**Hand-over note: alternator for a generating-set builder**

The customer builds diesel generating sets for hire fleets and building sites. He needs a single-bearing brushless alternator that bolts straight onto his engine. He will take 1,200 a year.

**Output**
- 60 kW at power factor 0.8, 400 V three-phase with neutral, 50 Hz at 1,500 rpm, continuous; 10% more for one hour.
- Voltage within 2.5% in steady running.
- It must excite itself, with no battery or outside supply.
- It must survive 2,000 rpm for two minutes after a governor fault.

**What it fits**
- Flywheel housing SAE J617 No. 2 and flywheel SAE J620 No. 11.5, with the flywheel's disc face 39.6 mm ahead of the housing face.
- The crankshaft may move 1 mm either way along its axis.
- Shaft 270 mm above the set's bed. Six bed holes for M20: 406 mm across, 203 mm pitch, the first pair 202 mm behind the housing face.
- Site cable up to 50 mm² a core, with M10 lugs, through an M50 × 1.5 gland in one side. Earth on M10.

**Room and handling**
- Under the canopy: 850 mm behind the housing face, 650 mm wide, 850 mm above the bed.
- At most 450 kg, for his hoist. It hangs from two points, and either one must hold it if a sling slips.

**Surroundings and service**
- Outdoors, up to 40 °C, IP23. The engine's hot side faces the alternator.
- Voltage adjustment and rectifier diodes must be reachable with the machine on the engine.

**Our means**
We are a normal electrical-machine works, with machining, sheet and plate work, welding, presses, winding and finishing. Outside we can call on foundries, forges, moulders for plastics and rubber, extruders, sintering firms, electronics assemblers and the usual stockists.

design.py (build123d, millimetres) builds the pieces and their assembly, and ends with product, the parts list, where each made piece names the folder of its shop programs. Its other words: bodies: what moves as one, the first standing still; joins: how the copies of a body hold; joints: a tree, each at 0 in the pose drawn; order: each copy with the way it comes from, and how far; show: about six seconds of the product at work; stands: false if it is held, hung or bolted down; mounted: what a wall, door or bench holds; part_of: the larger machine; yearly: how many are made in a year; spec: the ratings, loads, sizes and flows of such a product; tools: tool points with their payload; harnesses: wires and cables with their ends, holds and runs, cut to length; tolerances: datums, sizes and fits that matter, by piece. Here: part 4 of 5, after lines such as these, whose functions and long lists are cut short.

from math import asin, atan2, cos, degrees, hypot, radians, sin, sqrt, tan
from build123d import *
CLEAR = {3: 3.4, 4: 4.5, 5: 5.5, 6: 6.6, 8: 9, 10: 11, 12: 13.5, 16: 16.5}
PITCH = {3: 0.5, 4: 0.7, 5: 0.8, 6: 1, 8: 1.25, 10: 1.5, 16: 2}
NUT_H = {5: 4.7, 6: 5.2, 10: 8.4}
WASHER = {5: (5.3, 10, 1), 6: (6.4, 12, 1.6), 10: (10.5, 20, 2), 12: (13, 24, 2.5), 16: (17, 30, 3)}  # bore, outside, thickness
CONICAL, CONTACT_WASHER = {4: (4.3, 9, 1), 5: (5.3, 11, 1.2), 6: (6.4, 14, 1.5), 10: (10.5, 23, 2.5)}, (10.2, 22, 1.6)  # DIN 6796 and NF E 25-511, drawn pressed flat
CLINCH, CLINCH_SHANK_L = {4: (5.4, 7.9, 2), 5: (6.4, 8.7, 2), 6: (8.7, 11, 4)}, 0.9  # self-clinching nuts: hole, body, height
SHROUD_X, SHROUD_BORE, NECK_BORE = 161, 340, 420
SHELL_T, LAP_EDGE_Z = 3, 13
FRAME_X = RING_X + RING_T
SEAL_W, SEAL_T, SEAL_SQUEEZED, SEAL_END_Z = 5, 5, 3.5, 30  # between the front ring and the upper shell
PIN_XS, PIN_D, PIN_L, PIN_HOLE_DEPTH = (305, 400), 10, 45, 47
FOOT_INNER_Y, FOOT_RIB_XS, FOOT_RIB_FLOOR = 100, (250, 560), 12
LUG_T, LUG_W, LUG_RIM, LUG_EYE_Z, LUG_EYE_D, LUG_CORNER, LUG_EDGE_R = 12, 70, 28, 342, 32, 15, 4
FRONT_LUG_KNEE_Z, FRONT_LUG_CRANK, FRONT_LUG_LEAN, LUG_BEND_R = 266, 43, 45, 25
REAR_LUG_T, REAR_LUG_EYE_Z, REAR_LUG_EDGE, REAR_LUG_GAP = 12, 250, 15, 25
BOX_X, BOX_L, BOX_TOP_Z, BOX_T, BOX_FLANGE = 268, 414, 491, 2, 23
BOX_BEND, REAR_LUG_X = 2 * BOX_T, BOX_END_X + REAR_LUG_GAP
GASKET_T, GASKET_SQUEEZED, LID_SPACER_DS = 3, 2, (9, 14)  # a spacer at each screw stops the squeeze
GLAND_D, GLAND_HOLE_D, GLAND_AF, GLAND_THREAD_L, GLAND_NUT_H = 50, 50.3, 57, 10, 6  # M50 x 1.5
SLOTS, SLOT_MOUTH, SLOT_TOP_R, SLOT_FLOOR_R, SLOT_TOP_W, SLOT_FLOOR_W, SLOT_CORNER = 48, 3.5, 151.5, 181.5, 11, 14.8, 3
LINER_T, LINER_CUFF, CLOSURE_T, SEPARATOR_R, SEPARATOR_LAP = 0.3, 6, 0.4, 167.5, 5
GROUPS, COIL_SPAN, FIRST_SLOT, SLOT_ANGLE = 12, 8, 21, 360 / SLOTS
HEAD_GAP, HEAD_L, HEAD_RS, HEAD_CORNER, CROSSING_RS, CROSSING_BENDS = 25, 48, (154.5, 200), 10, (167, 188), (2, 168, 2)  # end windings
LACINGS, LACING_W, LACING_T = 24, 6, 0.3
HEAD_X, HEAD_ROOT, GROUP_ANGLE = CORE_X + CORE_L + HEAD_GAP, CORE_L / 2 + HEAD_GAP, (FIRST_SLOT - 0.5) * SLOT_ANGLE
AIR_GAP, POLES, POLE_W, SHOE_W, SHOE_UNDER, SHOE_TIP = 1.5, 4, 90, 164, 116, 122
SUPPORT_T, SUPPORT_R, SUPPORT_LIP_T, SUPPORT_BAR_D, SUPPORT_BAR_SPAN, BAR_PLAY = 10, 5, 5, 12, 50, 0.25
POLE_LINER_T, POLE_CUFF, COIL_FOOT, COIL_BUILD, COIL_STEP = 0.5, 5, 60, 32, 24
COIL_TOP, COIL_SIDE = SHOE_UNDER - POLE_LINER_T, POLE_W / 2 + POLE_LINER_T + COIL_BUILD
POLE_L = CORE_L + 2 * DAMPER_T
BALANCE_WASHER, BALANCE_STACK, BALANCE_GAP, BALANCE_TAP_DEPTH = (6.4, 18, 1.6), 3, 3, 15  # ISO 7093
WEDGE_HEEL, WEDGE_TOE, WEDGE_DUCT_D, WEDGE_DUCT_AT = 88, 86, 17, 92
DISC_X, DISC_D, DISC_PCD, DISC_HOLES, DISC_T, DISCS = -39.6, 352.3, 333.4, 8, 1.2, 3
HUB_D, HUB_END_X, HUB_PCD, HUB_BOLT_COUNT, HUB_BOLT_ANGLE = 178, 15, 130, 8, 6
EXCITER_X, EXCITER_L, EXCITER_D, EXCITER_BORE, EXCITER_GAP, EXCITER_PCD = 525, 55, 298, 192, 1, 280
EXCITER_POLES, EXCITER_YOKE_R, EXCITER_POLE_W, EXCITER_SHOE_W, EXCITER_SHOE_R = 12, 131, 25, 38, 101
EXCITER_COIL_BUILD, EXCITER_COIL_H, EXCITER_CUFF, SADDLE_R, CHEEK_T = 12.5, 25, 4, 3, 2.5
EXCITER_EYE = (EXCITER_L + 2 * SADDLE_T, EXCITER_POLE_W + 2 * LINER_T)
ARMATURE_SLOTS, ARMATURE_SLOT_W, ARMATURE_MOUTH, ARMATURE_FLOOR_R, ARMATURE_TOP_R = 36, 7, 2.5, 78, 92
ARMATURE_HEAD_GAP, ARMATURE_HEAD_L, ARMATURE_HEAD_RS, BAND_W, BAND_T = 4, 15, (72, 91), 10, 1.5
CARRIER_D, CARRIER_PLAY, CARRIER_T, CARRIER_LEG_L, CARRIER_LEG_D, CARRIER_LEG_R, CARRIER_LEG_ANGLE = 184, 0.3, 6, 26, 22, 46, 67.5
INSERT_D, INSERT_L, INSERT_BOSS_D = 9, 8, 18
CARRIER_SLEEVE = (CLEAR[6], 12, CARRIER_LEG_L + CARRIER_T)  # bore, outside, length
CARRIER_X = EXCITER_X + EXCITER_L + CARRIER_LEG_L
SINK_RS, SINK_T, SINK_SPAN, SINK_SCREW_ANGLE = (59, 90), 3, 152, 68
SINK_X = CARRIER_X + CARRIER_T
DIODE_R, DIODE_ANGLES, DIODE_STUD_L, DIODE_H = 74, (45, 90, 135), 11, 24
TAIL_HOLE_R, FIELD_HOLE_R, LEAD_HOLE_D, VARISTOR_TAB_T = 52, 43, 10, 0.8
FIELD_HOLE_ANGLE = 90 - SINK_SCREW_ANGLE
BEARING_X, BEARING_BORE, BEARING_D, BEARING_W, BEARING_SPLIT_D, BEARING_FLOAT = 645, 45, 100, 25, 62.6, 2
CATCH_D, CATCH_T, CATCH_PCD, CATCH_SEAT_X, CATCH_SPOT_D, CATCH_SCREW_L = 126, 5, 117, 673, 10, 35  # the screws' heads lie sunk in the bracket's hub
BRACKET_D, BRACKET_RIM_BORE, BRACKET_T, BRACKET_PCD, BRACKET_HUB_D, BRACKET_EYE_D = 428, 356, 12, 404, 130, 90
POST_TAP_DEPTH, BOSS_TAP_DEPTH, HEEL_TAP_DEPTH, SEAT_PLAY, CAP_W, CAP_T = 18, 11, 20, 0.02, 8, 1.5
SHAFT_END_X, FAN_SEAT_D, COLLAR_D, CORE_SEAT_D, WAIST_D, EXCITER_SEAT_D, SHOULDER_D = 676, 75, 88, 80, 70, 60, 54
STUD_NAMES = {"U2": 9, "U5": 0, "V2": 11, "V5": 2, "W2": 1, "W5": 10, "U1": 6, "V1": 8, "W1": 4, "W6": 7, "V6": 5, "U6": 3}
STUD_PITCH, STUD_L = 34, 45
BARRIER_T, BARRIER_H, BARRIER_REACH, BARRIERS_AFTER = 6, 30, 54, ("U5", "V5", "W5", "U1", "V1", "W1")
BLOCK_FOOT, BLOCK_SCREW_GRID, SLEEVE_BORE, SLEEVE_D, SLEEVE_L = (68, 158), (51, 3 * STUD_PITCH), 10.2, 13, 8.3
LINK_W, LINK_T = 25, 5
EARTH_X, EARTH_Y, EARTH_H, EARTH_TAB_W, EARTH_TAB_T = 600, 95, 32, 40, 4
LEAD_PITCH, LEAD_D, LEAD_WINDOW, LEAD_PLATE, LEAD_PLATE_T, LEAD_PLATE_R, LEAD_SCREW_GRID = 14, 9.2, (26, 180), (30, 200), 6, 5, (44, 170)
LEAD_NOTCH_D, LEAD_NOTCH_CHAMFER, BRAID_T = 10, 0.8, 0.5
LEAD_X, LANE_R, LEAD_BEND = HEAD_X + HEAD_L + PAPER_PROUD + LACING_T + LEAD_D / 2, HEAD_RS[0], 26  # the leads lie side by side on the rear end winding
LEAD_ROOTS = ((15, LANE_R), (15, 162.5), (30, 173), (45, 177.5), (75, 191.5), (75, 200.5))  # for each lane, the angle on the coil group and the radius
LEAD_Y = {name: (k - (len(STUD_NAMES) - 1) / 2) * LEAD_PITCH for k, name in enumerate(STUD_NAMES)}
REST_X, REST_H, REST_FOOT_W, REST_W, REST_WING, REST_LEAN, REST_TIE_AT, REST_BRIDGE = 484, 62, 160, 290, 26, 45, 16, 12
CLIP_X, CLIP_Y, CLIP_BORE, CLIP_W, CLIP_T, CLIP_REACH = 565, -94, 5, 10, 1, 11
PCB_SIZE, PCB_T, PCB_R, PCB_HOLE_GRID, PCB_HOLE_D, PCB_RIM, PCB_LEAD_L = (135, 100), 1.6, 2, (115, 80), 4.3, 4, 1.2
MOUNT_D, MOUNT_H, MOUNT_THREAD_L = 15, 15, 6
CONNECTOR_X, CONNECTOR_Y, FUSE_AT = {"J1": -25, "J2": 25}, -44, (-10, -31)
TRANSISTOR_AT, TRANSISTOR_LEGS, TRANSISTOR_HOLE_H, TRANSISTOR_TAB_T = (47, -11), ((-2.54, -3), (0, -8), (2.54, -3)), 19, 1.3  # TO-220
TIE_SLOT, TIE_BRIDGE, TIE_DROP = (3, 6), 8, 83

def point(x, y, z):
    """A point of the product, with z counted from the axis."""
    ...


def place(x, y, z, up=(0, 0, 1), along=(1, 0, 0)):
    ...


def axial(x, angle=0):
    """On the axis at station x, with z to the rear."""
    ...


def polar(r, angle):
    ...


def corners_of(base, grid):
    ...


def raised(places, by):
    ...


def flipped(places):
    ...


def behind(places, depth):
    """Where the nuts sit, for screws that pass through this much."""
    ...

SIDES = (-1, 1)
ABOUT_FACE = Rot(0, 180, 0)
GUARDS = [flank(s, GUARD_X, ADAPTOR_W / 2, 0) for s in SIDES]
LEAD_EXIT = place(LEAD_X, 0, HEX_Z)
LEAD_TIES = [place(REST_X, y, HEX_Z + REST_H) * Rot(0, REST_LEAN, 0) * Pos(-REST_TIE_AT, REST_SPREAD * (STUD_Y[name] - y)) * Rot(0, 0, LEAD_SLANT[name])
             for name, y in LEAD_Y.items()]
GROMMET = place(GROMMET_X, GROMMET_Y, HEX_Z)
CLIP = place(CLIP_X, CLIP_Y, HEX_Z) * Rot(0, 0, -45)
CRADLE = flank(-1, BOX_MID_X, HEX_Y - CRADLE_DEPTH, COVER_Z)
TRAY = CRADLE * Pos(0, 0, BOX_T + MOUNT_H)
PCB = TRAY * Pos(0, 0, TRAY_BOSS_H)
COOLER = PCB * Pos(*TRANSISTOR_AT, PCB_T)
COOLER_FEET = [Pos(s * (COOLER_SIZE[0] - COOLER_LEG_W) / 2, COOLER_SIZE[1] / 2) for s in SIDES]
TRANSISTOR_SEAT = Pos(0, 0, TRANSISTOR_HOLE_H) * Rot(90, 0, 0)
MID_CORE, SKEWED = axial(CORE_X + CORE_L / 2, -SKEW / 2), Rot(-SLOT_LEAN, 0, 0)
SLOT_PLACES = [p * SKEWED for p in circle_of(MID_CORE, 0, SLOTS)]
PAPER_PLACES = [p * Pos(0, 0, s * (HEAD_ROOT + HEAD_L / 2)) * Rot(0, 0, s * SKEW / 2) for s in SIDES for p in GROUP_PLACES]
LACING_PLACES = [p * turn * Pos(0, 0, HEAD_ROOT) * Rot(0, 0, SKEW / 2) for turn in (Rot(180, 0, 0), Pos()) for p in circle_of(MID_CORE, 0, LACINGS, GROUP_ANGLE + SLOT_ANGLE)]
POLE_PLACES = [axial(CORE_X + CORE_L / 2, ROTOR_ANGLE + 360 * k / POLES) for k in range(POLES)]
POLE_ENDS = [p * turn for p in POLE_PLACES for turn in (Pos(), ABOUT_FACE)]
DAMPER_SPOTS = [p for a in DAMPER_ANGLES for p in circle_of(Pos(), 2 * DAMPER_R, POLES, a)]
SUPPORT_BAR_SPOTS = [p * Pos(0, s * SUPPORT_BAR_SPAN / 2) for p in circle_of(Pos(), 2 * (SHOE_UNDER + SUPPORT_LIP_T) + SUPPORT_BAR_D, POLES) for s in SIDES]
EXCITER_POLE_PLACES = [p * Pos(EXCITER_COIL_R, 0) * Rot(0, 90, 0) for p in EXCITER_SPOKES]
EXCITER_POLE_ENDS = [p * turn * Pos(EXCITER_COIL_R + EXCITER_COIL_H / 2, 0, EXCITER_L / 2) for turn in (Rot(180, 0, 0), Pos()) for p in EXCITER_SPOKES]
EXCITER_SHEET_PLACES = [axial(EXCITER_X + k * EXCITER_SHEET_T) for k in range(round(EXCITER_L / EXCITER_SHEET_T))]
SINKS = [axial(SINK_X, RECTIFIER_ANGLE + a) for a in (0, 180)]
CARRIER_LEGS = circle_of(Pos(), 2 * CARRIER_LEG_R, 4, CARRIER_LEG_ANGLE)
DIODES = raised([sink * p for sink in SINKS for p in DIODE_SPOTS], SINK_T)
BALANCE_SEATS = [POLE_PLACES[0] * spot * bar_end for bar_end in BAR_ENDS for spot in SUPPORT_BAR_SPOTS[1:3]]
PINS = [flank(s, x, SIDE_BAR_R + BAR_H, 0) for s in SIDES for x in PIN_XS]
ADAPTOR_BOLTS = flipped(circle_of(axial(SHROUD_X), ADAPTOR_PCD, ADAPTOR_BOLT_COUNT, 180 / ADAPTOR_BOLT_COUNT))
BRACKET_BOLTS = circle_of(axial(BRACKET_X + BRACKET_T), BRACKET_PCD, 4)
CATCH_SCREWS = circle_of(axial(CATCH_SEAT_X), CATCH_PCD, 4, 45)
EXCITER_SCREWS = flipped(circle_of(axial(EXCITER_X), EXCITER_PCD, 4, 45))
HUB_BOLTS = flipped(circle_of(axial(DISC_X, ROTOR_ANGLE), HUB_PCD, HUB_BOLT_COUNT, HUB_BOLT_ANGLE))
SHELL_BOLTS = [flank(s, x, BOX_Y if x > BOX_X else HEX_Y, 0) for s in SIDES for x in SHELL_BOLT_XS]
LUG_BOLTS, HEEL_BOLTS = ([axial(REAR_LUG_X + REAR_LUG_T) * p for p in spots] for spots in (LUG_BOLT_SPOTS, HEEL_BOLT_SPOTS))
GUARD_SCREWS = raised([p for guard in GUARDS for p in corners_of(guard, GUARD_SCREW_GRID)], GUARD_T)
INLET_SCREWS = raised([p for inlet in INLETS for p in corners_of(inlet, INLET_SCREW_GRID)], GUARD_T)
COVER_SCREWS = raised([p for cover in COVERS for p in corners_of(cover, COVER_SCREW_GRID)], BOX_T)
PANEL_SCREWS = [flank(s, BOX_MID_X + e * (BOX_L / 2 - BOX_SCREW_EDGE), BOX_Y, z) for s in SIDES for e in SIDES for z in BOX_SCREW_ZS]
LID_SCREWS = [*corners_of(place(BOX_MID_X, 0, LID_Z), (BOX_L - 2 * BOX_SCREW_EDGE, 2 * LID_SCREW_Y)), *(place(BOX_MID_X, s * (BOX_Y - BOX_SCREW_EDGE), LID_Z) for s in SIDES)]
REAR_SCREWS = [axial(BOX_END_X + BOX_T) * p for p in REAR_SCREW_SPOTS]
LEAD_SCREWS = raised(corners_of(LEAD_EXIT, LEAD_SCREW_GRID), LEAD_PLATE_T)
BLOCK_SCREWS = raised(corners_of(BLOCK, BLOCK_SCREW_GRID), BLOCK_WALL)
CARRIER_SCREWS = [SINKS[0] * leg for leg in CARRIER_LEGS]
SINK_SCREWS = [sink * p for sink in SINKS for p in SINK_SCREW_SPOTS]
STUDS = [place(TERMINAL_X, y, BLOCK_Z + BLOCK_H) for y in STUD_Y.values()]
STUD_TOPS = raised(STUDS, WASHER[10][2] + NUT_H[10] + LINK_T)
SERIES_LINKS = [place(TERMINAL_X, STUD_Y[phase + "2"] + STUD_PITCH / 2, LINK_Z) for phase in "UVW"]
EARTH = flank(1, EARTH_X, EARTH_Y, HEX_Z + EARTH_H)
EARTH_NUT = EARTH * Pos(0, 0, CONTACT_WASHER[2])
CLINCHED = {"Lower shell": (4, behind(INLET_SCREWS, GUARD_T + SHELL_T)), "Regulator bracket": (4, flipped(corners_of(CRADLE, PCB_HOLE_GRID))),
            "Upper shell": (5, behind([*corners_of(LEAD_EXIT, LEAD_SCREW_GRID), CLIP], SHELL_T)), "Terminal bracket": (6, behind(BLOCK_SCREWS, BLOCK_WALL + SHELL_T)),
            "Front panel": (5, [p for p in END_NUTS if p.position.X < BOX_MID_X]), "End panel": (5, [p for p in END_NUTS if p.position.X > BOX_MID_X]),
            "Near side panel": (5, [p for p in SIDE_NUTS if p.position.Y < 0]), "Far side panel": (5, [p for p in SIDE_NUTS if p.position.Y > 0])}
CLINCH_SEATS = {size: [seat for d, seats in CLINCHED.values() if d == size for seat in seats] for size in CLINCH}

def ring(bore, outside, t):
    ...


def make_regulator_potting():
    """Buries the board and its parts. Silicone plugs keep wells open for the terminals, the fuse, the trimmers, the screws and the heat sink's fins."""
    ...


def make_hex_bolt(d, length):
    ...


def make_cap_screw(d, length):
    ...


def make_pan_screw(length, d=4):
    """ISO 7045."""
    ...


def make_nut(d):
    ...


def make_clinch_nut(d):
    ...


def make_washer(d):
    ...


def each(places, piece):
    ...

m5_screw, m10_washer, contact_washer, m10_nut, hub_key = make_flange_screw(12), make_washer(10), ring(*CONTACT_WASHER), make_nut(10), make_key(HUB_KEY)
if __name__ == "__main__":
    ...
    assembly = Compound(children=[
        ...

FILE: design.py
        *each([COOLER * TRANSISTOR_SEAT * Pos(0, 0, TRANSISTOR_TAB_T), *flipped(raised([COOLER * p for p in COOLER_FEET], -PCB_T))], make_pan_screw(6, 3)),  # Heat sink screw
        TRAY * make_regulator_potting(),  # Regulator potting-1

        *each(HUB_BOLTS, make_washer(16)),  # Coupling washer
        *each(raised(HUB_BOLTS, WASHER[16][2]), make_hex_bolt(16, 40)),  # Coupling bolt
        *each([p for k in range(BALANCE_STACK) for p in raised(BALANCE_SEATS, k * BALANCE_WASHER[2])], ring(*BALANCE_WASHER)),  # Balance washer
        *each(raised(BALANCE_SEATS, BALANCE_STACK * BALANCE_WASHER[2]), make_hex_bolt(6, 16)),  # Balance screw
        *each(CARRIER_SCREWS, make_washer(6)),  # Carrier washer
        *each(raised(CARRIER_SCREWS, WASHER[6][2]), make_cap_screw(6, 100)),  # Carrier screw
        *each(behind(DIODES, SINK_T), ring(*CONICAL[6])),  # Diode washer
        *each(behind(DIODES, SINK_T + CONICAL[6][2]), make_nut(6)),  # Diode nut
        *each(raised(SINK_SCREWS, SINK_T + VARISTOR_TAB_T), ring(*CONICAL[5])),  # Rectifier washer
        *each(raised(SINK_SCREWS, SINK_T + VARISTOR_TAB_T + CONICAL[5][2]), make_cap_screw(5, 12)),  # Rectifier screw
        *each(ADAPTOR_BOLTS, make_washer(12)),  # Adaptor washer
        *each(raised(ADAPTOR_BOLTS, WASHER[12][2]), make_hex_bolt(12, 35)),  # Adaptor bolt
        *each(BRACKET_BOLTS, m10_washer),  # Bracket washer
        *each(raised(BRACKET_BOLTS, WASHER[10][2]), make_hex_bolt(10, 30)),  # Bracket bolt
        *each(CATCH_SCREWS, make_cap_screw(4, CATCH_SCREW_L)),  # Catch screw
        *each(EXCITER_SCREWS, make_cap_screw(8, 70)),  # Exciter screw
        *each(SHELL_BOLTS, contact_washer),  # Shell washer
        *each(raised(SHELL_BOLTS, CONTACT_WASHER[2]), make_hex_bolt(10, 25)),  # Shell bolt
        *each(LUG_BOLTS + HEEL_BOLTS, m10_washer),  # Lug washer
        *each(raised(LUG_BOLTS, WASHER[10][2]), make_hex_bolt(10, 80)),  # Lug bolt
        *each(raised(HEEL_BOLTS, WASHER[10][2]), make_hex_bolt(10, 30)),  # Heel bolt
        *each(GUARD_SCREWS, m5_screw),  # Guard screw
        *each(PANEL_SCREWS, m5_screw),  # Panel screw
        *each(COVER_SCREWS, m5_screw),  # Cover screw
        *each(LID_SCREWS, m5_screw),  # Lid screw
        *each(REAR_SCREWS, m5_screw),  # Rear cover screw
        *each(LEAD_SCREWS, m5_screw),  # Plate screw
        CLIP * Pos(0, 0, 2 * CLIP_T) * m5_screw,  # Clip screw-1
        *each(INLET_SCREWS, make_pan_screw(8)),  # Inlet screw
        *each(CLINCH_SEATS[4], make_clinch_nut(4)),  # M4 clinch nut
        *each(CLINCH_SEATS[5], make_clinch_nut(5)),  # M5 clinch nut
        *each(CLINCH_SEATS[6], make_clinch_nut(6)),  # M6 clinch nut
        *each(BLOCK_SCREWS, make_washer(6)),  # Block washer
        *each(raised(BLOCK_SCREWS, WASHER[6][2]), make_cap_screw(6, 20)),  # Block screw
        *each(flipped(raised(STUDS, -SLEEVE_L)), make_hex_bolt(10, STUD_L)),  # Terminal stud
        *each(raised(STUDS, -SLEEVE_L), ring(SLEEVE_BORE, SLEEVE_D, SLEEVE_L)),  # Stud sleeve
        *each(STUDS, m10_washer),  # Stud washer
        *each(raised(STUDS, WASHER[10][2]), Rot(0, 0, 30) * m10_nut),  # Stud nut
        *each(STUD_TOPS, ring(*CONICAL[10])),  # Conical washer
        *each(raised(STUD_TOPS, CONICAL[10][2]), m10_nut),  # Terminal nut
        *each(raised(SERIES_LINKS[:2], LINK_T), ring(*CONICAL[4])),  # Sensing washer
        *each(raised(SERIES_LINKS[:2], LINK_T + CONICAL[4][2]), make_pan_screw(8)),  # Sensing screw
        EARTH * Pos(0, 0, -EARTH_TAB_T) * ABOUT_FACE * make_hex_bolt(10, 30),  # Earth stud-1
        EARTH * contact_washer,  # Earth contact washer-1
        *each([EARTH_NUT, EARTH_NUT * Pos(0, 0, NUT_H[10] + WASHER[10][2])], m10_nut),  # Earth nut
        EARTH_NUT * Pos(0, 0, NUT_H[10]) * m10_washer,  # Earth washer-1
        *each(raised(corners_of(PCB, PCB_HOLE_GRID), PCB_T), make_pan_screw(12)),  # Regulator screw
    ])


# ---------------------------------------------------------------- product

TEAL, RED, ARAMID, GLASS = "#22a79b paint", "#9c3434 paint", "#eee6cf plastic", "#c9c48a plastic"
S235, DC01, LAMINATION = "mild steel S235", "steel DC01", "electrical steel M400-50A"


def made(material, finish, *names):
    return {name: {"folder": name.lower().replace(" ", "_"), "material": material, "finish": finish} for name in names}


def bought(what, *names, **more):
    return {name: {"bought": what, **more} for name in names}


def thread(male, d, start, end, pitch=None):
    return {"male": male, "d": d, "pitch": pitch or PITCH[d], "from": [0, 0, start], "to": [0, 0, end]}


def copies(piece, count, first=1):
    return [f"{piece}-{first + k}" for k in range(count)]


def put(names, way, travel):
    return {"put": [names] if isinstance(names, str) else names, "from": list(way), "travel": travel}


def wound(*names):
    return {"put": list(names), "in_place": "wound"}


def along(spot, x=0, y=0, z=0):
    """A direction of a place, in the product's frame."""
    return [round(v, 4) for v in ((spot * Pos(x, y, z)).position - spot.position).normalized()]


def at(spot, x=0, y=0, z=0):
    return [round(v, 2) for v in (spot * Pos(x, y, z)).position]


def both_sides(piece, count, travel, seats=GUARDS):
    """A step for the near side and one for the far side."""
    return [put(copies(piece, count, 1 + k * count), along(seat, z=1), travel) for k, seat in enumerate(seats)]


def down_slots(papers):
    """Each is pushed in from the front, along its own skewed slot."""
    return [put(paper, along(slot, z=-1), 280) for paper, slot in zip(papers, SLOT_PLACES)]


def clinch_nuts(sheet):
    """The copies that are pressed into a sheet, with their seats."""
    d, seats = CLINCHED[sheet]
    return {f"M{d} clinch nut-{CLINCH_SEATS[d].index(seat) + 1}": seat for seat in seats}


def with_nuts(sheet):
    """A sheet gets its clinch nuts at the press, before it is fitted."""
    return {"group": sheet.lower(), "steps": [{"put": [f"{sheet}-1"]}, *(put(nut, along(seat, z=1), 6) for nut, seat in clinch_nuts(sheet).items())]}


FRONT, REAR, UP, DOWN, NEAR, FAR = (-1, 0, 0), (1, 0, 0), (0, 0, 1), (0, 0, -1), (0, -1, 0), (0, 1, 0)
LUG_EYES = {"Front lug-1": place(FRAME_X - FRONT_LUG_CRANK + LUG_T / 2, 0, LUG_EYE_Z + LUG_EYE_D / 2),
            "Rear lug-1": place(REAR_LUG_X + REAR_LUG_T / 2, 0, REAR_LUG_EYE_Z + LUG_EYE_D / 2)}
REAR_HANG = along(Pos(), *(LUG_EYES["Rear lug-1"].position - MID_CORE.position))  # hung on the rear lug alone, the machine tilts until its core lies under the eye
KEY_WAY = along(POLE_PLACES[0], y=1)
BARS, FEET, FOOT_RIBS = copies("Side bar", 2) + copies("Corner bar", 2) + copies("Top bar", 2), ["Near foot-1", "Far foot-1"], copies("Foot rib", len(FOOT_RIB_XS))
LINERS, SEPARATORS, CLOSURES = (copies(piece, SLOTS) for piece in ("Slot liner", "Slot separator", "Slot closure"))
COIL_GROUPS, PAPERS, LOOPS = copies("Stator coil group", GROUPS), copies("Phase paper", len(PAPER_PLACES)), copies("Lacing", len(LACING_PLACES))
ARMATURE_LINERS, ARMATURE_WEDGES = (copies(piece, ARMATURE_SLOTS) for piece in ("Exciter slot liner", "Exciter slot wedge"))
DAMPER_BARS, SUPPORT_BARS = copies("Damper bar", len(DAMPER_SPOTS)), copies("Coil support bar", len(SUPPORT_BAR_SPOTS))
END_SUPPORTS, POLE_LINERS = copies("Coil end support", len(POLE_ENDS)), copies("Pole liner", len(POLE_ENDS))
COILS, WEDGES = copies("Field coil", POLES), copies("Pole wedge", POLES)
EXCITER_COILS, SLEEVES = copies("Exciter field coil", EXCITER_POLES), copies("Stud sleeve", len(STUDS))
EXCITER_SHEETS = copies("Exciter stator lamination", len(EXCITER_SHEET_PLACES))
EXCITER_LINERS, END_INSULATORS = copies("Exciter pole liner", EXCITER_POLES), copies("Exciter end insulator", len(EXCITER_POLE_ENDS))
DIODE_COPIES = copies("Forward diode", 3) + copies("Reverse diode", 3)
STATOR_PINS, LID_SPACERS = copies("Stator pin", len(PINS)), copies("Lid spacer", len(LID_SCREWS))

INSERTS = copies("Rectifier insert", len(SINK_SCREWS)) + copies("Carrier sleeve", len(CARRIER_LEGS))
BALANCE_COPIES = copies("Balance washer", BALANCE_STACK * len(BALANCE_SEATS)) + copies("Balance screw", len(BALANCE_SEATS))

FRAME_STEPS = [
    {"put": ["Front ring-1"]}, put(BARS, REAR, 30), put("Rear ring-1", REAR, 40), put("Front lug-1", UP, 50),
    with_nuts("Lower shell"), put("@lower shell", DOWN, 280), put(FEET, DOWN, 50), put(FOOT_RIBS, DOWN, 50)]
# The loose core is wound, laced, connected, tested and varnished on the bench; then it is pressed into the frame and pinned.
# The coils come off a former and are fed through the slot mouths wire by wire, with the separators laid between the layers
STATOR_STEPS = [
    {"put": ["Stator core-1"]}, *down_slots(LINERS), *down_slots(SEPARATORS), *map(wound, COIL_GROUPS), *down_slots(CLOSURES),
    put(PAPERS[:GROUPS], FRONT, 80), put(PAPERS[GROUPS:], REAR, 80), {"put": LOOPS, "in_place": "tied"}]
ADAPTOR_STEPS = [
    put("Adaptor-1", FRONT, 20),
    *({"put": [f"{piece}-{k + 1}"], "path": [[-40, 0, 0], [round(v / 4, 1) for v in point(SHROUD_X, 0, 0) - seat.position], [-170, 0, 0]]}
      for k, seat in enumerate(ADAPTOR_BOLTS) for piece in ("Adaptor washer", "Adaptor bolt"))]
POLE_STEPS = [
    {"put": ["Rotor core-1"]}, put("Damper plate-1", FRONT, 20), put("Damper plate-2", REAR, 20), put(DAMPER_BARS, REAR, 200), put(SUPPORT_BARS, REAR, 240)]
RECTIFIER_STEPS = [
    {"put": ["Rectifier carrier-1"]}, put(INSERTS, REAR, 40), *(put(copies(piece, len(DIODES)), REAR, 20) for piece in ("Diode nut", "Diode washer")),
    put(copies("Rectifier plate", 2), REAR, 20), put(copies("Varistor", 2), REAR, 20),
    put(copies("Rectifier washer", 4), REAR, 20), put(copies("Rectifier screw", 4), REAR, 30), put(DIODE_COPIES, REAR, 30)]
ARMATURE_STEPS = [
    {"put": ["Exciter rotor core-1"]}, put(ARMATURE_LINERS, FRONT, 60), wound("Exciter rotor winding-1"), put(ARMATURE_WEDGES, FRONT, 80),
    wound(*copies("Exciter band", 2))]
BALANCE_STEPS = [{"put": [copy], "path": [[20 * v for v in along(seat, z=1)], [round(120 * v, 1) for v in along(POLE_PLACES[0], x=1, y=1)]]}
                 for copy, seat in zip(BALANCE_COPIES, BALANCE_SEATS * (BALANCE_STACK + 1))]
# The wound exciter rotor is pressed on by a sleeve on its bare rear face, before the rectifier; the fan is shrunk on at 150 C
ROTOR_STEPS = [
    {"put": ["Shaft-1"]}, put("Core key-1", KEY_WAY, 30), put("@poles", REAR, 470),
    put(END_SUPPORTS[::2], REAR, 250), put(END_SUPPORTS[1::2], FRONT, 330), put(POLE_LINERS, REAR, 430), wound(*COILS), put(WEDGES, REAR, 430),
    put("Exciter clamp ring-1", REAR, 180), put(["Exciter key-1", "Fan key-1"], KEY_WAY, 140), put("@exciter rotor", REAR, 180),
    put("@rectifier", REAR, 110), put(copies("Carrier washer", 4), REAR, 80), put(copies("Carrier screw", 4), REAR, 120),
    put("Fan-1", FRONT, 220), put("Hub key-1", KEY_WAY, 180), put("Coupling hub-1", FRONT, 80), *BALANCE_STEPS,
    put("Bearing catch-1", REAR, 60), put(["Bearing inner ring-1", "Bearing outer ring-1"], REAR, 40), put("Circlip-1", REAR, 15)]
BRACKET_STEPS = [
    {"put": EXCITER_SHEETS[:1]}, *(put(sheet, REAR, 20) for sheet in EXCITER_SHEETS[1:]), put(EXCITER_LINERS, FRONT, 80),
    put(END_INSULATORS[:EXCITER_POLES], FRONT, 20), put(END_INSULATORS[EXCITER_POLES:], REAR, 20), wound(*EXCITER_COILS), put("Rear bracket-1", REAR, 30),
    put(copies("Exciter screw", 4), FRONT, 80), put("Bearing O-ring-1", FRONT, 160)]
COUPLING_STEPS = [
    put("Coupling spacer-1", FRONT, 40), *(put(disc, FRONT, 40) for disc in copies("Coupling disc", DISCS)),
    put(copies("Coupling washer", HUB_BOLT_COUNT), FRONT, 30), put(copies("Coupling bolt", HUB_BOLT_COUNT), FRONT, 60)]
TERMINAL_STEPS = [
    {"put": ["Terminal block-1"]}, put(SLEEVES, UP, 20), put(copies("Terminal stud", len(STUDS)), DOWN, 70),
    *(put(copies(piece, len(STUDS)), UP, 50) for piece in ("Stud washer", "Stud nut"))]
DECK_STEPS = [
    {"put": ["@upper shell"]}, put("@terminal bracket", UP, 20), put(["Lead support-1", "Earth tab-1"], UP, 60), {"put": ["Earth stud-1"], "path": [[0, -33, 0], [0, 0, 80]]},
    *(put(copy, FAR, 180) for copy in ("Earth contact washer-1", "Earth nut-1", "Earth washer-1", "Earth nut-2")),
    put(["Grommet-1", "Cable clip-1"], UP, 90), put("Clip screw-1", UP, 100)]
COOLER_STEPS = [{"put": ["Regulator heat sink-1"]}, put("Field transistor-1", DOWN, 20), put("Heat sink screw-1", DOWN, 20)]
BOARD_STEPS = [{"put": ["Regulator board-1"]}, put("@heat sink", NEAR, 40), put(copies("Heat sink screw", 2, 2), FAR, 20)]
REGULATOR_STEPS = [{"put": ["Regulator tray-1"]}, put("@board", NEAR, 20), {"put": ["Regulator potting-1"], "in_place": "poured"}]
NEAR_SIDE_STEPS = [
    {"put": ["@near side panel"]}, put("@regulator bracket", FAR, 30), put(copies("Regulator mount", 4), NEAR, 100),
    put("@regulator", NEAR, 80), put(copies("Regulator screw", 4), NEAR, 80)]
LID_STEPS = [{"put": ["Lid-1"]}, put("Lid gasket-1", DOWN, 20), put(LID_SPACERS, DOWN, 20)]
ROTOR_COPIES = [name for step in POLE_STEPS + RECTIFIER_STEPS + ARMATURE_STEPS + ROTOR_STEPS + COUPLING_STEPS for name in step["put"]
                if name[0] != "@" and name not in ("Bearing catch-1", "Bearing outer ring-1")]


# ---------------------------------------------------------------- wiring
# Stator, 400 V 123 A: twelve leads to the terminal block; the load cable comes through the gland to the studs of the line terminals and the star bar.
# Centre taps of U and V, 200 V 4 A: power and sensing, to terminals AC7 and AC8 of the regulator.
# Regulator, 41 V 1.9 A direct at full load, and rated for 2.5 A: F1 and F2 to the twelve exciter coils in series. Its ceiling of 4.1 A forces 61 A in the main field.
# Exciter rotor, 45 V 26 A at 150 Hz: each phase to a forward and a reverse diode.
# Rectifier plates, 56 V 32 A direct: to the four field coils in series, with both varistors across them.
# Earth: the M10 stud on the earth tab; contact washers bond it, the upper shell and the side panels to the frame, serrated screws the lid and covers.

SOLDER_L, LUG_L, BOW, ROOT_SLOPE, LINK_STEP, LINK_TAPES = 1, 11, 1.05, 2, 5, (15, 45, 75)
PHASE_COLOURS = {"U": "brown", "V": "black", "W": "grey"}
SLEEVED = {"cover": "white sleeve"}  # varnished glass braid, where silicone wire crosses a steel edge


def end(on, by, spot, out, **more):
    return {"on": on, "by": by, "at": at(spot), "out": along(spot, *out), **more}


def jumpers(name, coils, tails, heads, wire, amps):
    """Short links from the tail of each coil to the head of the next."""
    links = []
    for k, (tail, head) in enumerate(zip(tails, heads[1:])):
        way = head.position - tail.position
        links.append({"name": f"{name} {k + 1}", "after": coils[k + 1],
                      "ends": {"tail": end(coils[k], "lead", Pos(tail.position), way), "head": end(coils[k + 1], "solder", Pos(head.position), -way)},
                      "runs": [["tail", round(way.length - SOLDER_L, 1), "head"]], "wires": [[f"{name} {k + 1}", "tail.1", "head.1", wire, amps]]})
    return links


def lead_root(group, lane):
    """Where a lead leaves its coil group, between two lacings and two phase papers: the angle, and a place with z outward."""
    turn, r = LEAD_ROOTS[lane]
    angle = GROUP_ANGLE + group * 360 / GROUPS + turn
    flat = min(max(r, HEAD_RS[0] + HEAD_CORNER), HEAD_RS[1] - HEAD_CORNER)
    centre = HEAD_X + HEAD_L - HEAD_CORNER
    return angle, axial(centre, angle) * Pos(flat, 0) * Rot(0, degrees(atan2(r - flat, LEAD_X - centre)), 0) * Pos(0, 0, HEAD_CORNER)


def bowed(start, stop):
    """The free length of a lead that bends gently from one place to another."""
    return round(BOW * (stop.position - start.position).length)


def dressed(start, spots, stop):
    """A run that is bent by hand through these places, of which the first and the last are its ends."""
    length = sum((b.position - a.position).length for a, b in zip(spots, spots[1:]))
    return {"via": [start, round(length, 1), *map(at, spots[1:-1]), stop], "dressed": True}


def stator_lead(k, name):
    """Round the rear end winding in a lane of its own, taped to the lacing of every coil group before varnishing, then up through the lead plate and over the support to its stud."""
    y, group = LEAD_Y[name], STUD_NAMES[name]
    side, lane = SIDES[y > 0], int(abs(y) // LEAD_PITCH)
    r, (angle, root) = LANE_R + lane * LEAD_D, lead_root(group, lane)
    lean = degrees(asin((abs(y) + LEAD_BEND) / (r + LEAD_BEND)))
    knee, plate = axial(LEAD_X, 90 - side * lean) * Pos(r + LEAD_BEND, 0), LEAD_EXIT * Pos(0, y, LEAD_PLATE_T / 2)
    holds, runs, start, spots = {"plate": {"by": "Lead plate-1", "at": at(plate), "along": UP, "after": "Plate screw-1"}}, [], "coil", [root]
    for slot in range(1, round((side * (90 - angle) % 360 - lean) / SLOT_ANGLE)):
        turn = angle + side * slot * SLOT_ANGLE
        spots.append(axial(LEAD_X, turn) * Pos(r, 0))
        if (slot + 1) % (SLOTS // GROUPS) == 0:
            tape = f"tape {len(holds)}"
            holds[tape] = {"by": "tape", "on": LOOPS[LACINGS + int((turn - GROUP_ANGLE) % 360 * LACINGS / 360)], "at": at(spots[-1]), "along": along(spots[-1], y=side)}
            runs.append(dressed(start, spots, tape))
            start, spots = tape, spots[-1:]
    spots += [*(knee * polar(-LEAD_BEND, -side * (90 - lean) * share) for share in (0, 0.5, 1)), plate]
    lug, tie = STUD_TOPS[k] * Pos((CLEAR[10] - 10) / 2, 0, -LINK_T), LEAD_TIES[k] * Pos(0, 0, LEAD_D / 2 + BRAID_T)
    holds["tie"] = {"tie": "Lead support-1", "at": at(tie), "along": along(tie, x=-1), "after": "Block screw-1"}
    sweep = Spline((tie * Pos(REST_TIE_AT - REST_WING, 0)).position, (lug * Pos(BARRIER_REACH, 0, -LEAD_D / 2)).position, tangents=(along(tie, x=-1), FRONT))
    to_lug = [tie, *(Pos(sweep @ (step / 4)) for step in range(5)), lug * Pos(LUG_L, 0, -LEAD_D / 2)]
    return {"name": f"Stator lead {name}", "after": LOOPS[-1], "holds": holds,
            "ends": {"coil": end(COIL_GROUPS[group], "lead", root, (0, ROOT_SLOPE * side, 1)),
                     "lug": end(f"Terminal stud-{k + 1}", "ring M10", lug, (1, 0, 0), row=DOWN, after="Block screw-1")},
            "runs": [*runs, dressed(start, spots, "plate"), {"via": ["plate", bowed(plate, tie), "tie"], **SLEEVED}, {**dressed("tie", to_lug, "lug"), **SLEEVED}],
            "wires": [[name, "coil.1", "lug.1", f"25 mm2 silicone {PHASE_COLOURS[name[0]]}", 123]]}


def group_link(group):
    """Joins two poles of a phase into a half winding; it is taped to the back of the rear end winding and varnished with it."""
    phase, span = "UWV"[group % 3], 360 // POLES
    base = axial(HEAD_X + (group % 3 + 1) * LEAD_D, lead_root(group, -1)[0])
    spots = {turn: base * polar(HEAD_RS[1] + (3 * LINER_T + LEAD_D / 2) * (0 < turn < span), turn) for turn in range(0, span + 1, LINK_STEP)}
    tapes = {f"tape {k + 1}": turn for k, turn in enumerate(LINK_TAPES)}
    stops = [("tail", 0), *tapes.items(), ("head", span)]
    return {"name": f"Group link {group + 1} to {group + 4}", "after": LOOPS[-1],
            "ends": {"tail": end(COIL_GROUPS[group], "lead", spots[0], (1, ROOT_SLOPE, 0)), "head": end(COIL_GROUPS[group + 3], "weld", spots[span], (1, -ROOT_SLOPE, 0))},
            "holds": {tape: {"by": "tape", "on": COIL_GROUPS[group + k], "at": at(spots[turn]), "along": along(spots[turn], y=1)} for k, (tape, turn) in enumerate(tapes.items())},
            "runs": [dressed(a, [spot for turn, spot in spots.items() if first <= turn <= last], b) for (a, first), (b, last) in zip(stops, stops[1:])],
            "wires": [[f"{phase} link {group + 1}", "tail.1", "head.1", f"25 mm2 silicone {PHASE_COLOURS[phase]}", 123]]}


def diode_tail(k, diode):
    """Bedded in epoxy where it passes the carrier, which takes its weight off the tag."""
    spot = DIODES[k] * Pos(-DIODE_R, 0, -SINK_X - SINK_T)  # x is the radius here, and z the station
    return {"name": f"Diode tail {k + 1}", "after": "Carrier screw-1",
            "ends": {"coil": end("Exciter rotor winding-1", "lead", spot * Pos(ARMATURE_HEAD_RS[0], 0, EXCITER_X + EXCITER_L + 9), (-1, 0, 0)),
                     "tag": end(diode, "solder", DIODES[k] * Pos(-0.75, 0, DIODE_H - 6), (-1, 0, 0))},
            "holds": {"carrier": {"by": "glue", "on": "Rectifier carrier-1", "at": at(spot, TAIL_HOLE_R + 2, 0, CARRIER_X + CARRIER_T / 2), "along": REAR}},
            "runs": [["coil", 31, "carrier", 34, "tag"]],
            "wires": [["Exciter " + "UVW"[k % 3], "coil.1", "tag.1", "2.5 mm2 silicone white", 19]]}


def field_lead(k, net, colour, pole, offset):
    """In a glass sleeve, banded to the shaft, and bedded in epoxy at both ends of its hole through the exciter rotor."""
    spot = SINKS[k] * Rot(0, 0, FIELD_HOLE_ANGLE) * Pos(0, 0, -SINK_X)  # x is the radius here, and z the station
    root = POLE_PLACES[pole] * Pos(offset, COIL_FOOT + COIL_STEP / 4, POLE_L / 2 + SUPPORT_T + COIL_BUILD - COIL_STEP * 3 / 4)
    beds = {name: {"by": "glue", "on": "Exciter rotor core-1", "at": at(spot, FIELD_HOLE_R + 1, 0, x), "along": REAR} for name, x in (("front bed", EXCITER_X + 5), ("rear bed", EXCITER_X + EXCITER_L - 5))}
    return {"name": f"Field lead {net}", "after": "Carrier screw-1",
            "ends": {"coil": end(COILS[pole], "lead", root, (0, -1, 1)),
                     "lug": end(f"Rectifier screw-{2 * k + 1}", "ring M5", spot * Pos(DIODE_R, 0, SINK_X + SINK_T + VARISTOR_TAB_T), (-1, 0, 0), row=REAR, fitted_in_place=True)},
            "holds": {"band": {"by": "tape", "on": "Shaft-1", "at": at(spot, WAIST_D / 2 + 3.5, 0, EXCITER_X - 22), "along": REAR}, **beds},
            "runs": [{"via": ["coil", 58, "band", 29, "front bed", EXCITER_L - 10, "rear bed", 59, at(spot, FIELD_HOLE_R, 0, CARRIER_X), "lug"], **SLEEVED}],
            "wires": [[f"Field {net}", "coil.1", "lug.1", f"4 mm2 silicone {colour}", 32]]}


def regulator_harness(name, ref, ends, holds, runs, wires):
    """From a connector of the regulator, over the tie below it."""
    tie = {"tie": "Regulator bracket-1", "at": at(CRADLE, CONNECTOR_X[ref], -TIE_DROP, BOX_T + BRAID_T + 2.5), "along": DOWN}
    return {"name": name, "after": "@near side", "ends": {"regulator": {"board": "Regulator board-1", "ref": ref, "out": DOWN}, **ends},
            "holds": {"tie": tie, **holds}, "runs": [["regulator", 48, "tie"], *runs], "wires": wires}


def sensing_harness():
    lugs = {phase: end(f"Sensing screw-{k + 1}", "ring M4", SERIES_LINKS[k] * Pos(0, 0, LINK_T), REAR, row=UP) for k, phase in enumerate("uv")}
    fork = {"at": at(CRADLE, CONNECTOR_X["J1"] - 15, -TIE_DROP - 18, -35), "along": FAR}
    return regulator_harness("Sensing", "J1", lugs, {"fork": fork}, [{"via": ["tie", 56, "fork"], **SLEEVED}, ["fork", 120, "u"], ["fork", 150, "v"]],
                             [["AC7", "regulator.2", "u.1", "1 mm2 silicone yellow", 4], ["GND>AC8", "regulator.1", "v.1", "1 mm2 silicone orange", 4]])


def exciter_harness():
    root = Pos(-EXCITER_EYE[0] / 2 - EXCITER_COIL_BUILD, 0, EXCITER_COIL_H - 6)
    coils = {name: end(EXCITER_COILS[pole], "lead", EXCITER_POLE_PLACES[pole] * root, (-1, 0, 0)) for name, pole in (("first", 0), ("last", -1))}
    holds = {"clip": {"by": "Cable clip-1", "at": at(CLIP, CLIP_REACH, 0, CLIP_BORE / 2 + CLIP_T), "along": along(CLIP, y=1)},
             "grommet": {"by": "Grommet-1", "at": at(GROMMET, z=-SHELL_T / 2), "along": DOWN}, "fork": {"at": at(GROMMET, z=-55), "along": DOWN}}
    return regulator_harness("Exciter field", "J2", coils, holds,
                             [{"via": ["tie", 145, "clip"], **SLEEVED}, {"via": ["clip", 100, "grommet", 56, "fork"], "cover": "twisted"}, ["fork", 65, "first"], ["fork", 95, "last"]],
                             [["F1", "regulator.1", "first.1", "1 mm2 silicone red", 2.5], ["F2", "regulator.2", "last.1", "1 mm2 silicone blue", 2.5]])


COIL_CORNER = (SUPPORT_R + COIL_BUILD) * sin(radians(45)) - SUPPORT_R
COIL_ENDS = [[p * Pos(s * (COIL_SIDE - COIL_BUILD + COIL_CORNER), WEDGE_DUCT_AT, POLE_L / 2 + SUPPORT_T + COIL_CORNER) for p in POLE_PLACES] for s in SIDES]
EXCITER_COIL_ENDS = [[p * Pos(-EXCITER_L / 2, -s * (EXCITER_EYE[1] / 2 + EXCITER_COIL_BUILD), EXCITER_COIL_H - 3) for p in EXCITER_POLE_PLACES] for s in SIDES]
HARNESSES = [
    *(stator_lead(k, name) for k, name in enumerate(STUD_NAMES)), *(group_link(half + k) for half in (0, GROUPS // 2) for k in range(3)),
    sensing_harness(), exciter_harness(),
    *jumpers("Exciter link", EXCITER_COILS, *EXCITER_COIL_ENDS, "0.5 mm2 PTFE white", 2.5),
    *(diode_tail(k, diode) for k, diode in enumerate(DIODE_COPIES)),
    field_lead(0, "plus", "red", 0, -25), field_lead(1, "minus", "blue", POLES - 1, 25),
    *jumpers("Pole link", COILS, *COIL_ENDS, "6 mm2 silicone white", 32)]

product = {
    "name": "Single-bearing brushless alternator, 68 kW",
    "yearly": 1200,
    "part_of": "diesel generating set",
    "pieces": {
        **made(S235, TEAL, "Rear ring", "Side bar", "Corner bar", "Top bar", "Lower shell", "Upper shell", "Near foot", "Far foot", "Foot rib",
               "Terminal bracket", "Lead support", "Earth tab"),
        **made("structural steel S355", TEAL, "Front ring", "Front lug", "Rear lug", "Outlet guard"),
        **made(DC01, TEAL, "Inlet panel", "Front panel", "End panel", "Near side panel", "Far side panel", "Lid",
               "Regulator cover", "Gland plate", "Rear cover", "Regulator bracket"),
        **made("cast iron", TEAL, "Adaptor", "Rear bracket"),
        **made("aluminium 1050-H14", "white paint", "Rating plate"),
        **made(LAMINATION, "steel", "Stator core"),
        **made(DC01, "grey paint", "Exciter stator lamination"),
        **made(LAMINATION, RED, "Rotor core", "Exciter rotor core"),
        **made("copper winding", "copper", "Stator coil group", "Exciter field coil", "Field coil", "Exciter rotor winding"),
        **made("aramid paper", ARAMID, "Slot liner", "Slot separator", "Slot closure", "Phase paper", "Pole liner", "Exciter slot liner", "Exciter pole liner"),
        **made("insulation winding", GLASS, "Exciter band"),
        **made("steel C45", RED, "Shaft"),
        **made("ductile iron", RED, "Coupling hub"),
        **made(S235, "zinc steel", "Coupling spacer", "Exciter clamp ring", "Bearing catch"),
        **made("alloy steel 42CrMo4", "zinc steel", "Coil support bar"),
        **made("spring steel", "zinc steel", "Coupling disc"),
        **made("aluminium A356", "#3a4a50 paint", "Fan"),
        **made("aluminium 1350", "aluminium", "Damper plate", "Damper bar"),
        **made("aluminium 1350", "tin", "Rectifier plate"),
        **made("BMC", "#e4e0d4 plastic", "Coil end support", "Exciter end insulator"),
        **made("BMC", "black plastic", "Rectifier carrier", "Terminal block"),
        **made("pultruded GRP", GLASS, "Pole wedge", "Exciter slot wedge"),
        **made("GPO-3 laminate", "#a5302a plastic", "Lead plate"),
        **made("copper ETP", "tin", "Line terminal", "Series link", "Star bar"),
        **made("foam", "black rubber", "Lid gasket"),
        **made("PC V0", "black plastic", "Regulator tray"),
        **made("aluminium 6063-T6", "black anodised", "Regulator heat sink"),
        **made("FR4", "green plastic", "Regulator board"),
        **made("cast polyurethane", "#2b2b2b plastic", "Regulator potting"),
        **bought("BEARING 6309", "Bearing inner ring", "Bearing outer ring"),
        **bought("ORING 100x3", "Bearing O-ring", material="rubber FKM"),
        **bought(f"end cover seal {BRACKET_EYE_D} x {CAP_W}", "Bearing cap", material="rubber FKM", finish="black rubber"),
        **bought("circlip DIN 471 45 x 1.75", "Circlip", material="spring steel", finish="blackened steel", flexible=True),
        **bought("parallel key DIN 6885 A 20 x 12 x 40", "Hub key", "Fan key", material="steel C45", finish="steel"),
        **bought("parallel key DIN 6885 A 22 x 14 x 140", "Core key", material="steel C45", finish="steel"),
        **bought("parallel key DIN 6885 A 18 x 11 x 45", "Exciter key", material="steel C45", finish="steel"),
        **bought("stud diode DO-5 40 A 1200 V, cathode on the stud", "Forward diode", finish="nickel", grams=17, threads=[thread(True, 6, 0, -DIODE_STUD_L)]),
        **bought("stud diode DO-5 40 A 1200 V, anode on the stud", "Reverse diode", finish="nickel", grams=17, threads=[thread(True, 6, 0, -DIODE_STUD_L)]),
        **bought("MOSFET STP15N80K5 800 V 14 A, TO-220", "Field transistor", finish="black plastic", grams=2),
        **bought("varistor 20 mm 385 V with strap lugs", "Varistor", finish="blue plastic", grams=12),
        **bought("edge trim, U section 6 x 14 for 2 mm sheet", "Edging strip", material="rubber EPDM", finish=TEAL),
        **bought(f"self-adhesive closed-cell EPDM strip {SEAL_W} x {SEAL_T}", "Shell seal", "Shell pad", material="foam", finish=TEAL),
        **bought("woven polyester lacing tape 6 x 0.3", "Lacing", material="fabric", finish="white fabric"),
        **bought("grommet 4.5 x 10 for 3 mm sheet", "Grommet", material="silicone", finish="black rubber"),
        **bought("P-clip for 5 mm cable, M5", "Cable clip", material="PA6", finish="black plastic"),
        **bought(f"knurled compression limiter sleeve {SLEEVE_BORE} x {SLEEVE_D} x {SLEEVE_L}", "Stud sleeve", material="brass C360", finish="brass"),
        **bought(f"knurled mould-in insert M5, {INSERT_D} x {INSERT_L}", "Rectifier insert", material="brass C360", finish="brass", threads=[thread(False, 5, 0, INSERT_L)]),
        **bought("knurled mould-in compression limiter sleeve {} x {} x {}".format(*CARRIER_SLEEVE), "Carrier sleeve", material="free-cutting steel 11SMnPb30", finish="zinc steel"),
        **bought("cable gland M50 x 1.5 with blanking disc", "Cable gland", material="PA6", finish="black plastic", threads=[thread(True, GLAND_D, 0, -GLAND_THREAD_L, 1.5)]),
        **bought("gland lock nut M50 x 1.5", "Gland nut", material="PA6", finish="black plastic", threads=[thread(False, GLAND_D, 0, GLAND_NUT_H, 1.5)]),
        **bought("rubber mount 15 x 15, M4 male and female", "Regulator mount", finish="black rubber", grams=7,
                 threads=[thread(True, 4, 0, -MOUNT_THREAD_L), thread(False, 4, MOUNT_H, MOUNT_H - MOUNT_THREAD_L)]),
        **bought("serrated hexagon flange screw DIN 6921 M5x12", "Guard screw", "Panel screw", "Cover screw", "Lid screw", "Rear cover screw", "Plate screw", "Clip screw",
                 material="bolt steel 23MnB4", finish=TEAL, threads=[thread(True, 5, 0, -12)]),
        **bought("conical spring washer DIN 6796 M10", "Conical washer", material="spring steel", finish="zinc steel"),
        **bought("conical spring washer DIN 6796 M6", "Diode washer", material="spring steel", finish="zinc steel"),
        **bought("conical spring washer DIN 6796 M5", "Rectifier washer", material="spring steel", finish="zinc steel"),
        **bought("conical spring washer DIN 6796 M4", "Sensing washer", material="spring steel", finish="zinc steel"),
        **bought(f"spacer ring {LID_SPACER_DS[0]} x {LID_SPACER_DS[1]} x {GASKET_SQUEEZED}", "Lid spacer", material=S235, finish="zinc steel"),
        **bought("large washer ISO 7093 6.4 x 18 x 1.6", "Balance washer", material=S235, finish="zinc steel"),
        **bought(f"ISO2338 {PIN_D}x{PIN_L}", "Stator pin"),
        **{f"M{d} clinch nut": {"bought": f"CLINCH M{d}"} for d in CLINCH},
        **bought("ISO4017 M16x40 10.9 with thread lock", "Coupling bolt"),
        **bought("ISO4017 M12x35 8.8 with thread lock", "Adaptor bolt"),
        **bought("ISO4017 M10x30 8.8 with thread lock", "Bracket bolt"),
        **bought("ISO4017 M10x80 8.8 with thread lock", "Lug bolt", finish=TEAL),
        **bought("ISO4017 M10x30 8.8 with thread lock", "Heel bolt", finish=TEAL),
        **bought("ISO4017 M10x25", "Shell bolt", finish=TEAL),
        **bought("ISO4017 M10x30", "Earth stud", finish="brass"),
        **bought(f"ISO4017 M10x{STUD_L}", "Terminal stud", finish="brass"),
        **bought("ISO4762 M8x70 with thread lock", "Exciter screw"),
        **bought(f"ISO4762 M4x{CATCH_SCREW_L} 8.8 with thread lock", "Catch screw"),
        **bought("ISO4762 M6x100 with thread lock", "Carrier screw"),
        **bought("ISO4762 M6x20 with thread lock", "Block screw"),
        **bought("ISO4762 M5x12", "Rectifier screw"),
        **bought("ISO7045 M4x8 with thread lock", "Inlet screw", finish=TEAL),
        **bought("ISO7045 M4x8", "Sensing screw"),
        **bought("ISO7045 M3x6 with locking patch", "Heat sink screw"),
        **bought("ISO7045 M4x12 with locking patch", "Regulator screw"),
        **bought("ISO4017 M6x16 with thread lock", "Balance screw"),
        **bought("ISO4032 M10", "Stud nut", "Terminal nut", "Earth nut", finish="brass"),
        **bought("ISO4032 M6", "Diode nut"),
        **bought("ISO7089 M16", "Coupling washer"),
        **bought("ISO7089 M12", "Adaptor washer"),
        **bought("ISO7089 M10", "Bracket washer"),
        **bought("ISO7089 M10", "Lug washer", finish=TEAL),
        **bought("serrated contact washer NF E 25-511 M10", "Shell washer", material="spring steel", finish=TEAL),
        **bought("serrated contact washer NF E 25-511 M10", "Earth contact washer", material="spring steel", finish="zinc steel"),
        **bought("ISO7089 M10", "Stud washer", "Earth washer", finish="brass"),
        **bought("ISO7089 M6", "Carrier washer", "Block washer"),
    },
    "bodies": {"frame": ["Front ring-1"], "rotor": ROTOR_COPIES},
    "joins": [
        # Arc welds; the front lug has 7 mm fillets up both edges and a seam along the ring's rim
        *([bar, end, "weld"] for bar in BARS for end in ("Front ring-1", "Rear ring-1")),
        *(["Lower shell-1", other, "weld"] for other in ("Front ring-1", "Side bar-1", "Side bar-2", "Corner bar-1", "Corner bar-2")),
        *([rib, other, "weld"] for rib in FOOT_RIBS for other in (*FEET, "Lower shell-1")),
        ["Front lug-1", "Front ring-1", "weld"], *([piece, "Upper shell-1", "weld"] for piece in ("Terminal bracket-1", "Lead support-1", "Earth tab-1")),
        *([bar, plate, "weld"] for bar in DAMPER_BARS for plate in copies("Damper plate", 2)),
        # Four seams along the back of the exciter stator, between the posts
        *([a, b, "weld"] for a, b in zip(EXCITER_SHEETS, EXCITER_SHEETS[1:])),
        # Four stitch welds outside and a seam inside, under the lower corner bars
        *([foot, "Lower shell-1", "weld"] for foot in FEET),
        # Spot welds
        ["Regulator bracket-1", "Near side panel-1", "weld"],
        # Shrink and press fits, and clinch nuts
        *([piece, "Shaft-1", "press"] for piece in ("Rotor core-1", "Exciter rotor core-1", "Fan-1", "Coupling hub-1", "Bearing inner ring-1")),
        *([pin, piece, "press"] for k, pin in enumerate(STATOR_PINS) for piece in (BARS[k // len(PIN_XS)], "Stator core-1")),
        *([sleeve, "Terminal block-1", "press"] for sleeve in SLEEVES), ["Bearing cap-1", "Rear bracket-1", "press"],
        *([nut, f"{sheet}-1", "press"] for sheet in CLINCHED for nut in clinch_nuts(sheet)),
        # The O-ring is only squeezed, by a fifth: it keeps the outer ring from creeping and still lets it slide
        *(["Bearing O-ring-1", piece, "press"] for piece in ("Bearing outer ring-1", "Rear bracket-1")),
        # Glue here is the impregnating varnish; the slots, pole tips, wedges and bands take the loads
        *([liner, "Stator core-1", "glue"] for liner in LINERS),
        *([paper, COIL_GROUPS[(k - FIRST_SLOT) * GROUPS // SLOTS], "glue"] for papers in (LINERS, SEPARATORS, CLOSURES) for k, paper in enumerate(papers)),
        *([paper, COIL_GROUPS[k % GROUPS], "glue"] for k, paper in enumerate(PAPERS)),
        *([piece, "Rotor core-1", "glue"] for piece in SUPPORT_BARS + POLE_LINERS),
        *([piece, COILS[k // 2], "glue"] for pieces in (END_SUPPORTS, POLE_LINERS) for k, piece in enumerate(pieces)),
        *([wedge, coil, "glue"] for wedge, coil in zip(WEDGES, COILS)),
        *([liner, EXCITER_SHEETS[len(EXCITER_SHEETS) // 2], "glue"] for liner in EXCITER_LINERS),
        *([insulator, EXCITER_SHEETS[-(k // EXCITER_POLES)], "glue"] for k, insulator in enumerate(END_INSULATORS)),
        *([piece, EXCITER_COILS[k % EXCITER_POLES], "glue"] for k, piece in enumerate(EXCITER_LINERS + END_INSULATORS)),
        *([liner, "Exciter rotor core-1", "glue"] for liner in ARMATURE_LINERS),
        *([piece, "Exciter rotor winding-1", "glue"] for piece in ARMATURE_LINERS + ARMATURE_WEDGES + copies("Exciter band", 2)),
        *([loop, COIL_GROUPS[k % LACINGS * GROUPS // LACINGS], "glue"] for k, loop in enumerate(LOOPS)),
        # Moulded in
        *(["Rectifier carrier-1", insert, "overmould"] for insert in INSERTS),
        # Soft solder
        ["Field transistor-1", "Regulator board-1", "solder"],
        # Potting resin and self-adhesive backs
        ["Regulator potting-1", "Regulator tray-1", "glue"], ["Regulator potting-1", "Regulator board-1", "glue"],
        ["Rating plate-1", "Lower shell-1", "glue"], ["Lid gasket-1", "Lid-1", "glue"], ["Shell seal-1", "Front ring-1", "glue"],
        *([pad, bar, "glue"] for pad, bar in zip(copies("Shell pad", 2), copies("Top bar", 2))),
        # A dab keeps each spacer in its hole in the gasket while the lid is off
        *([spacer, "Lid-1", "glue"] for spacer in LID_SPACERS),
    ],
    # The engine turns the rotor, clockwise as seen from the drive end; the machine has no drive of its own.
    "joints": [{"name": "rotor", "type": "hinge", "on": "frame", "moves": "rotor", "at": at(axial(BEARING_X + BEARING_W / 2)), "axis": [1, 0, 0]}],
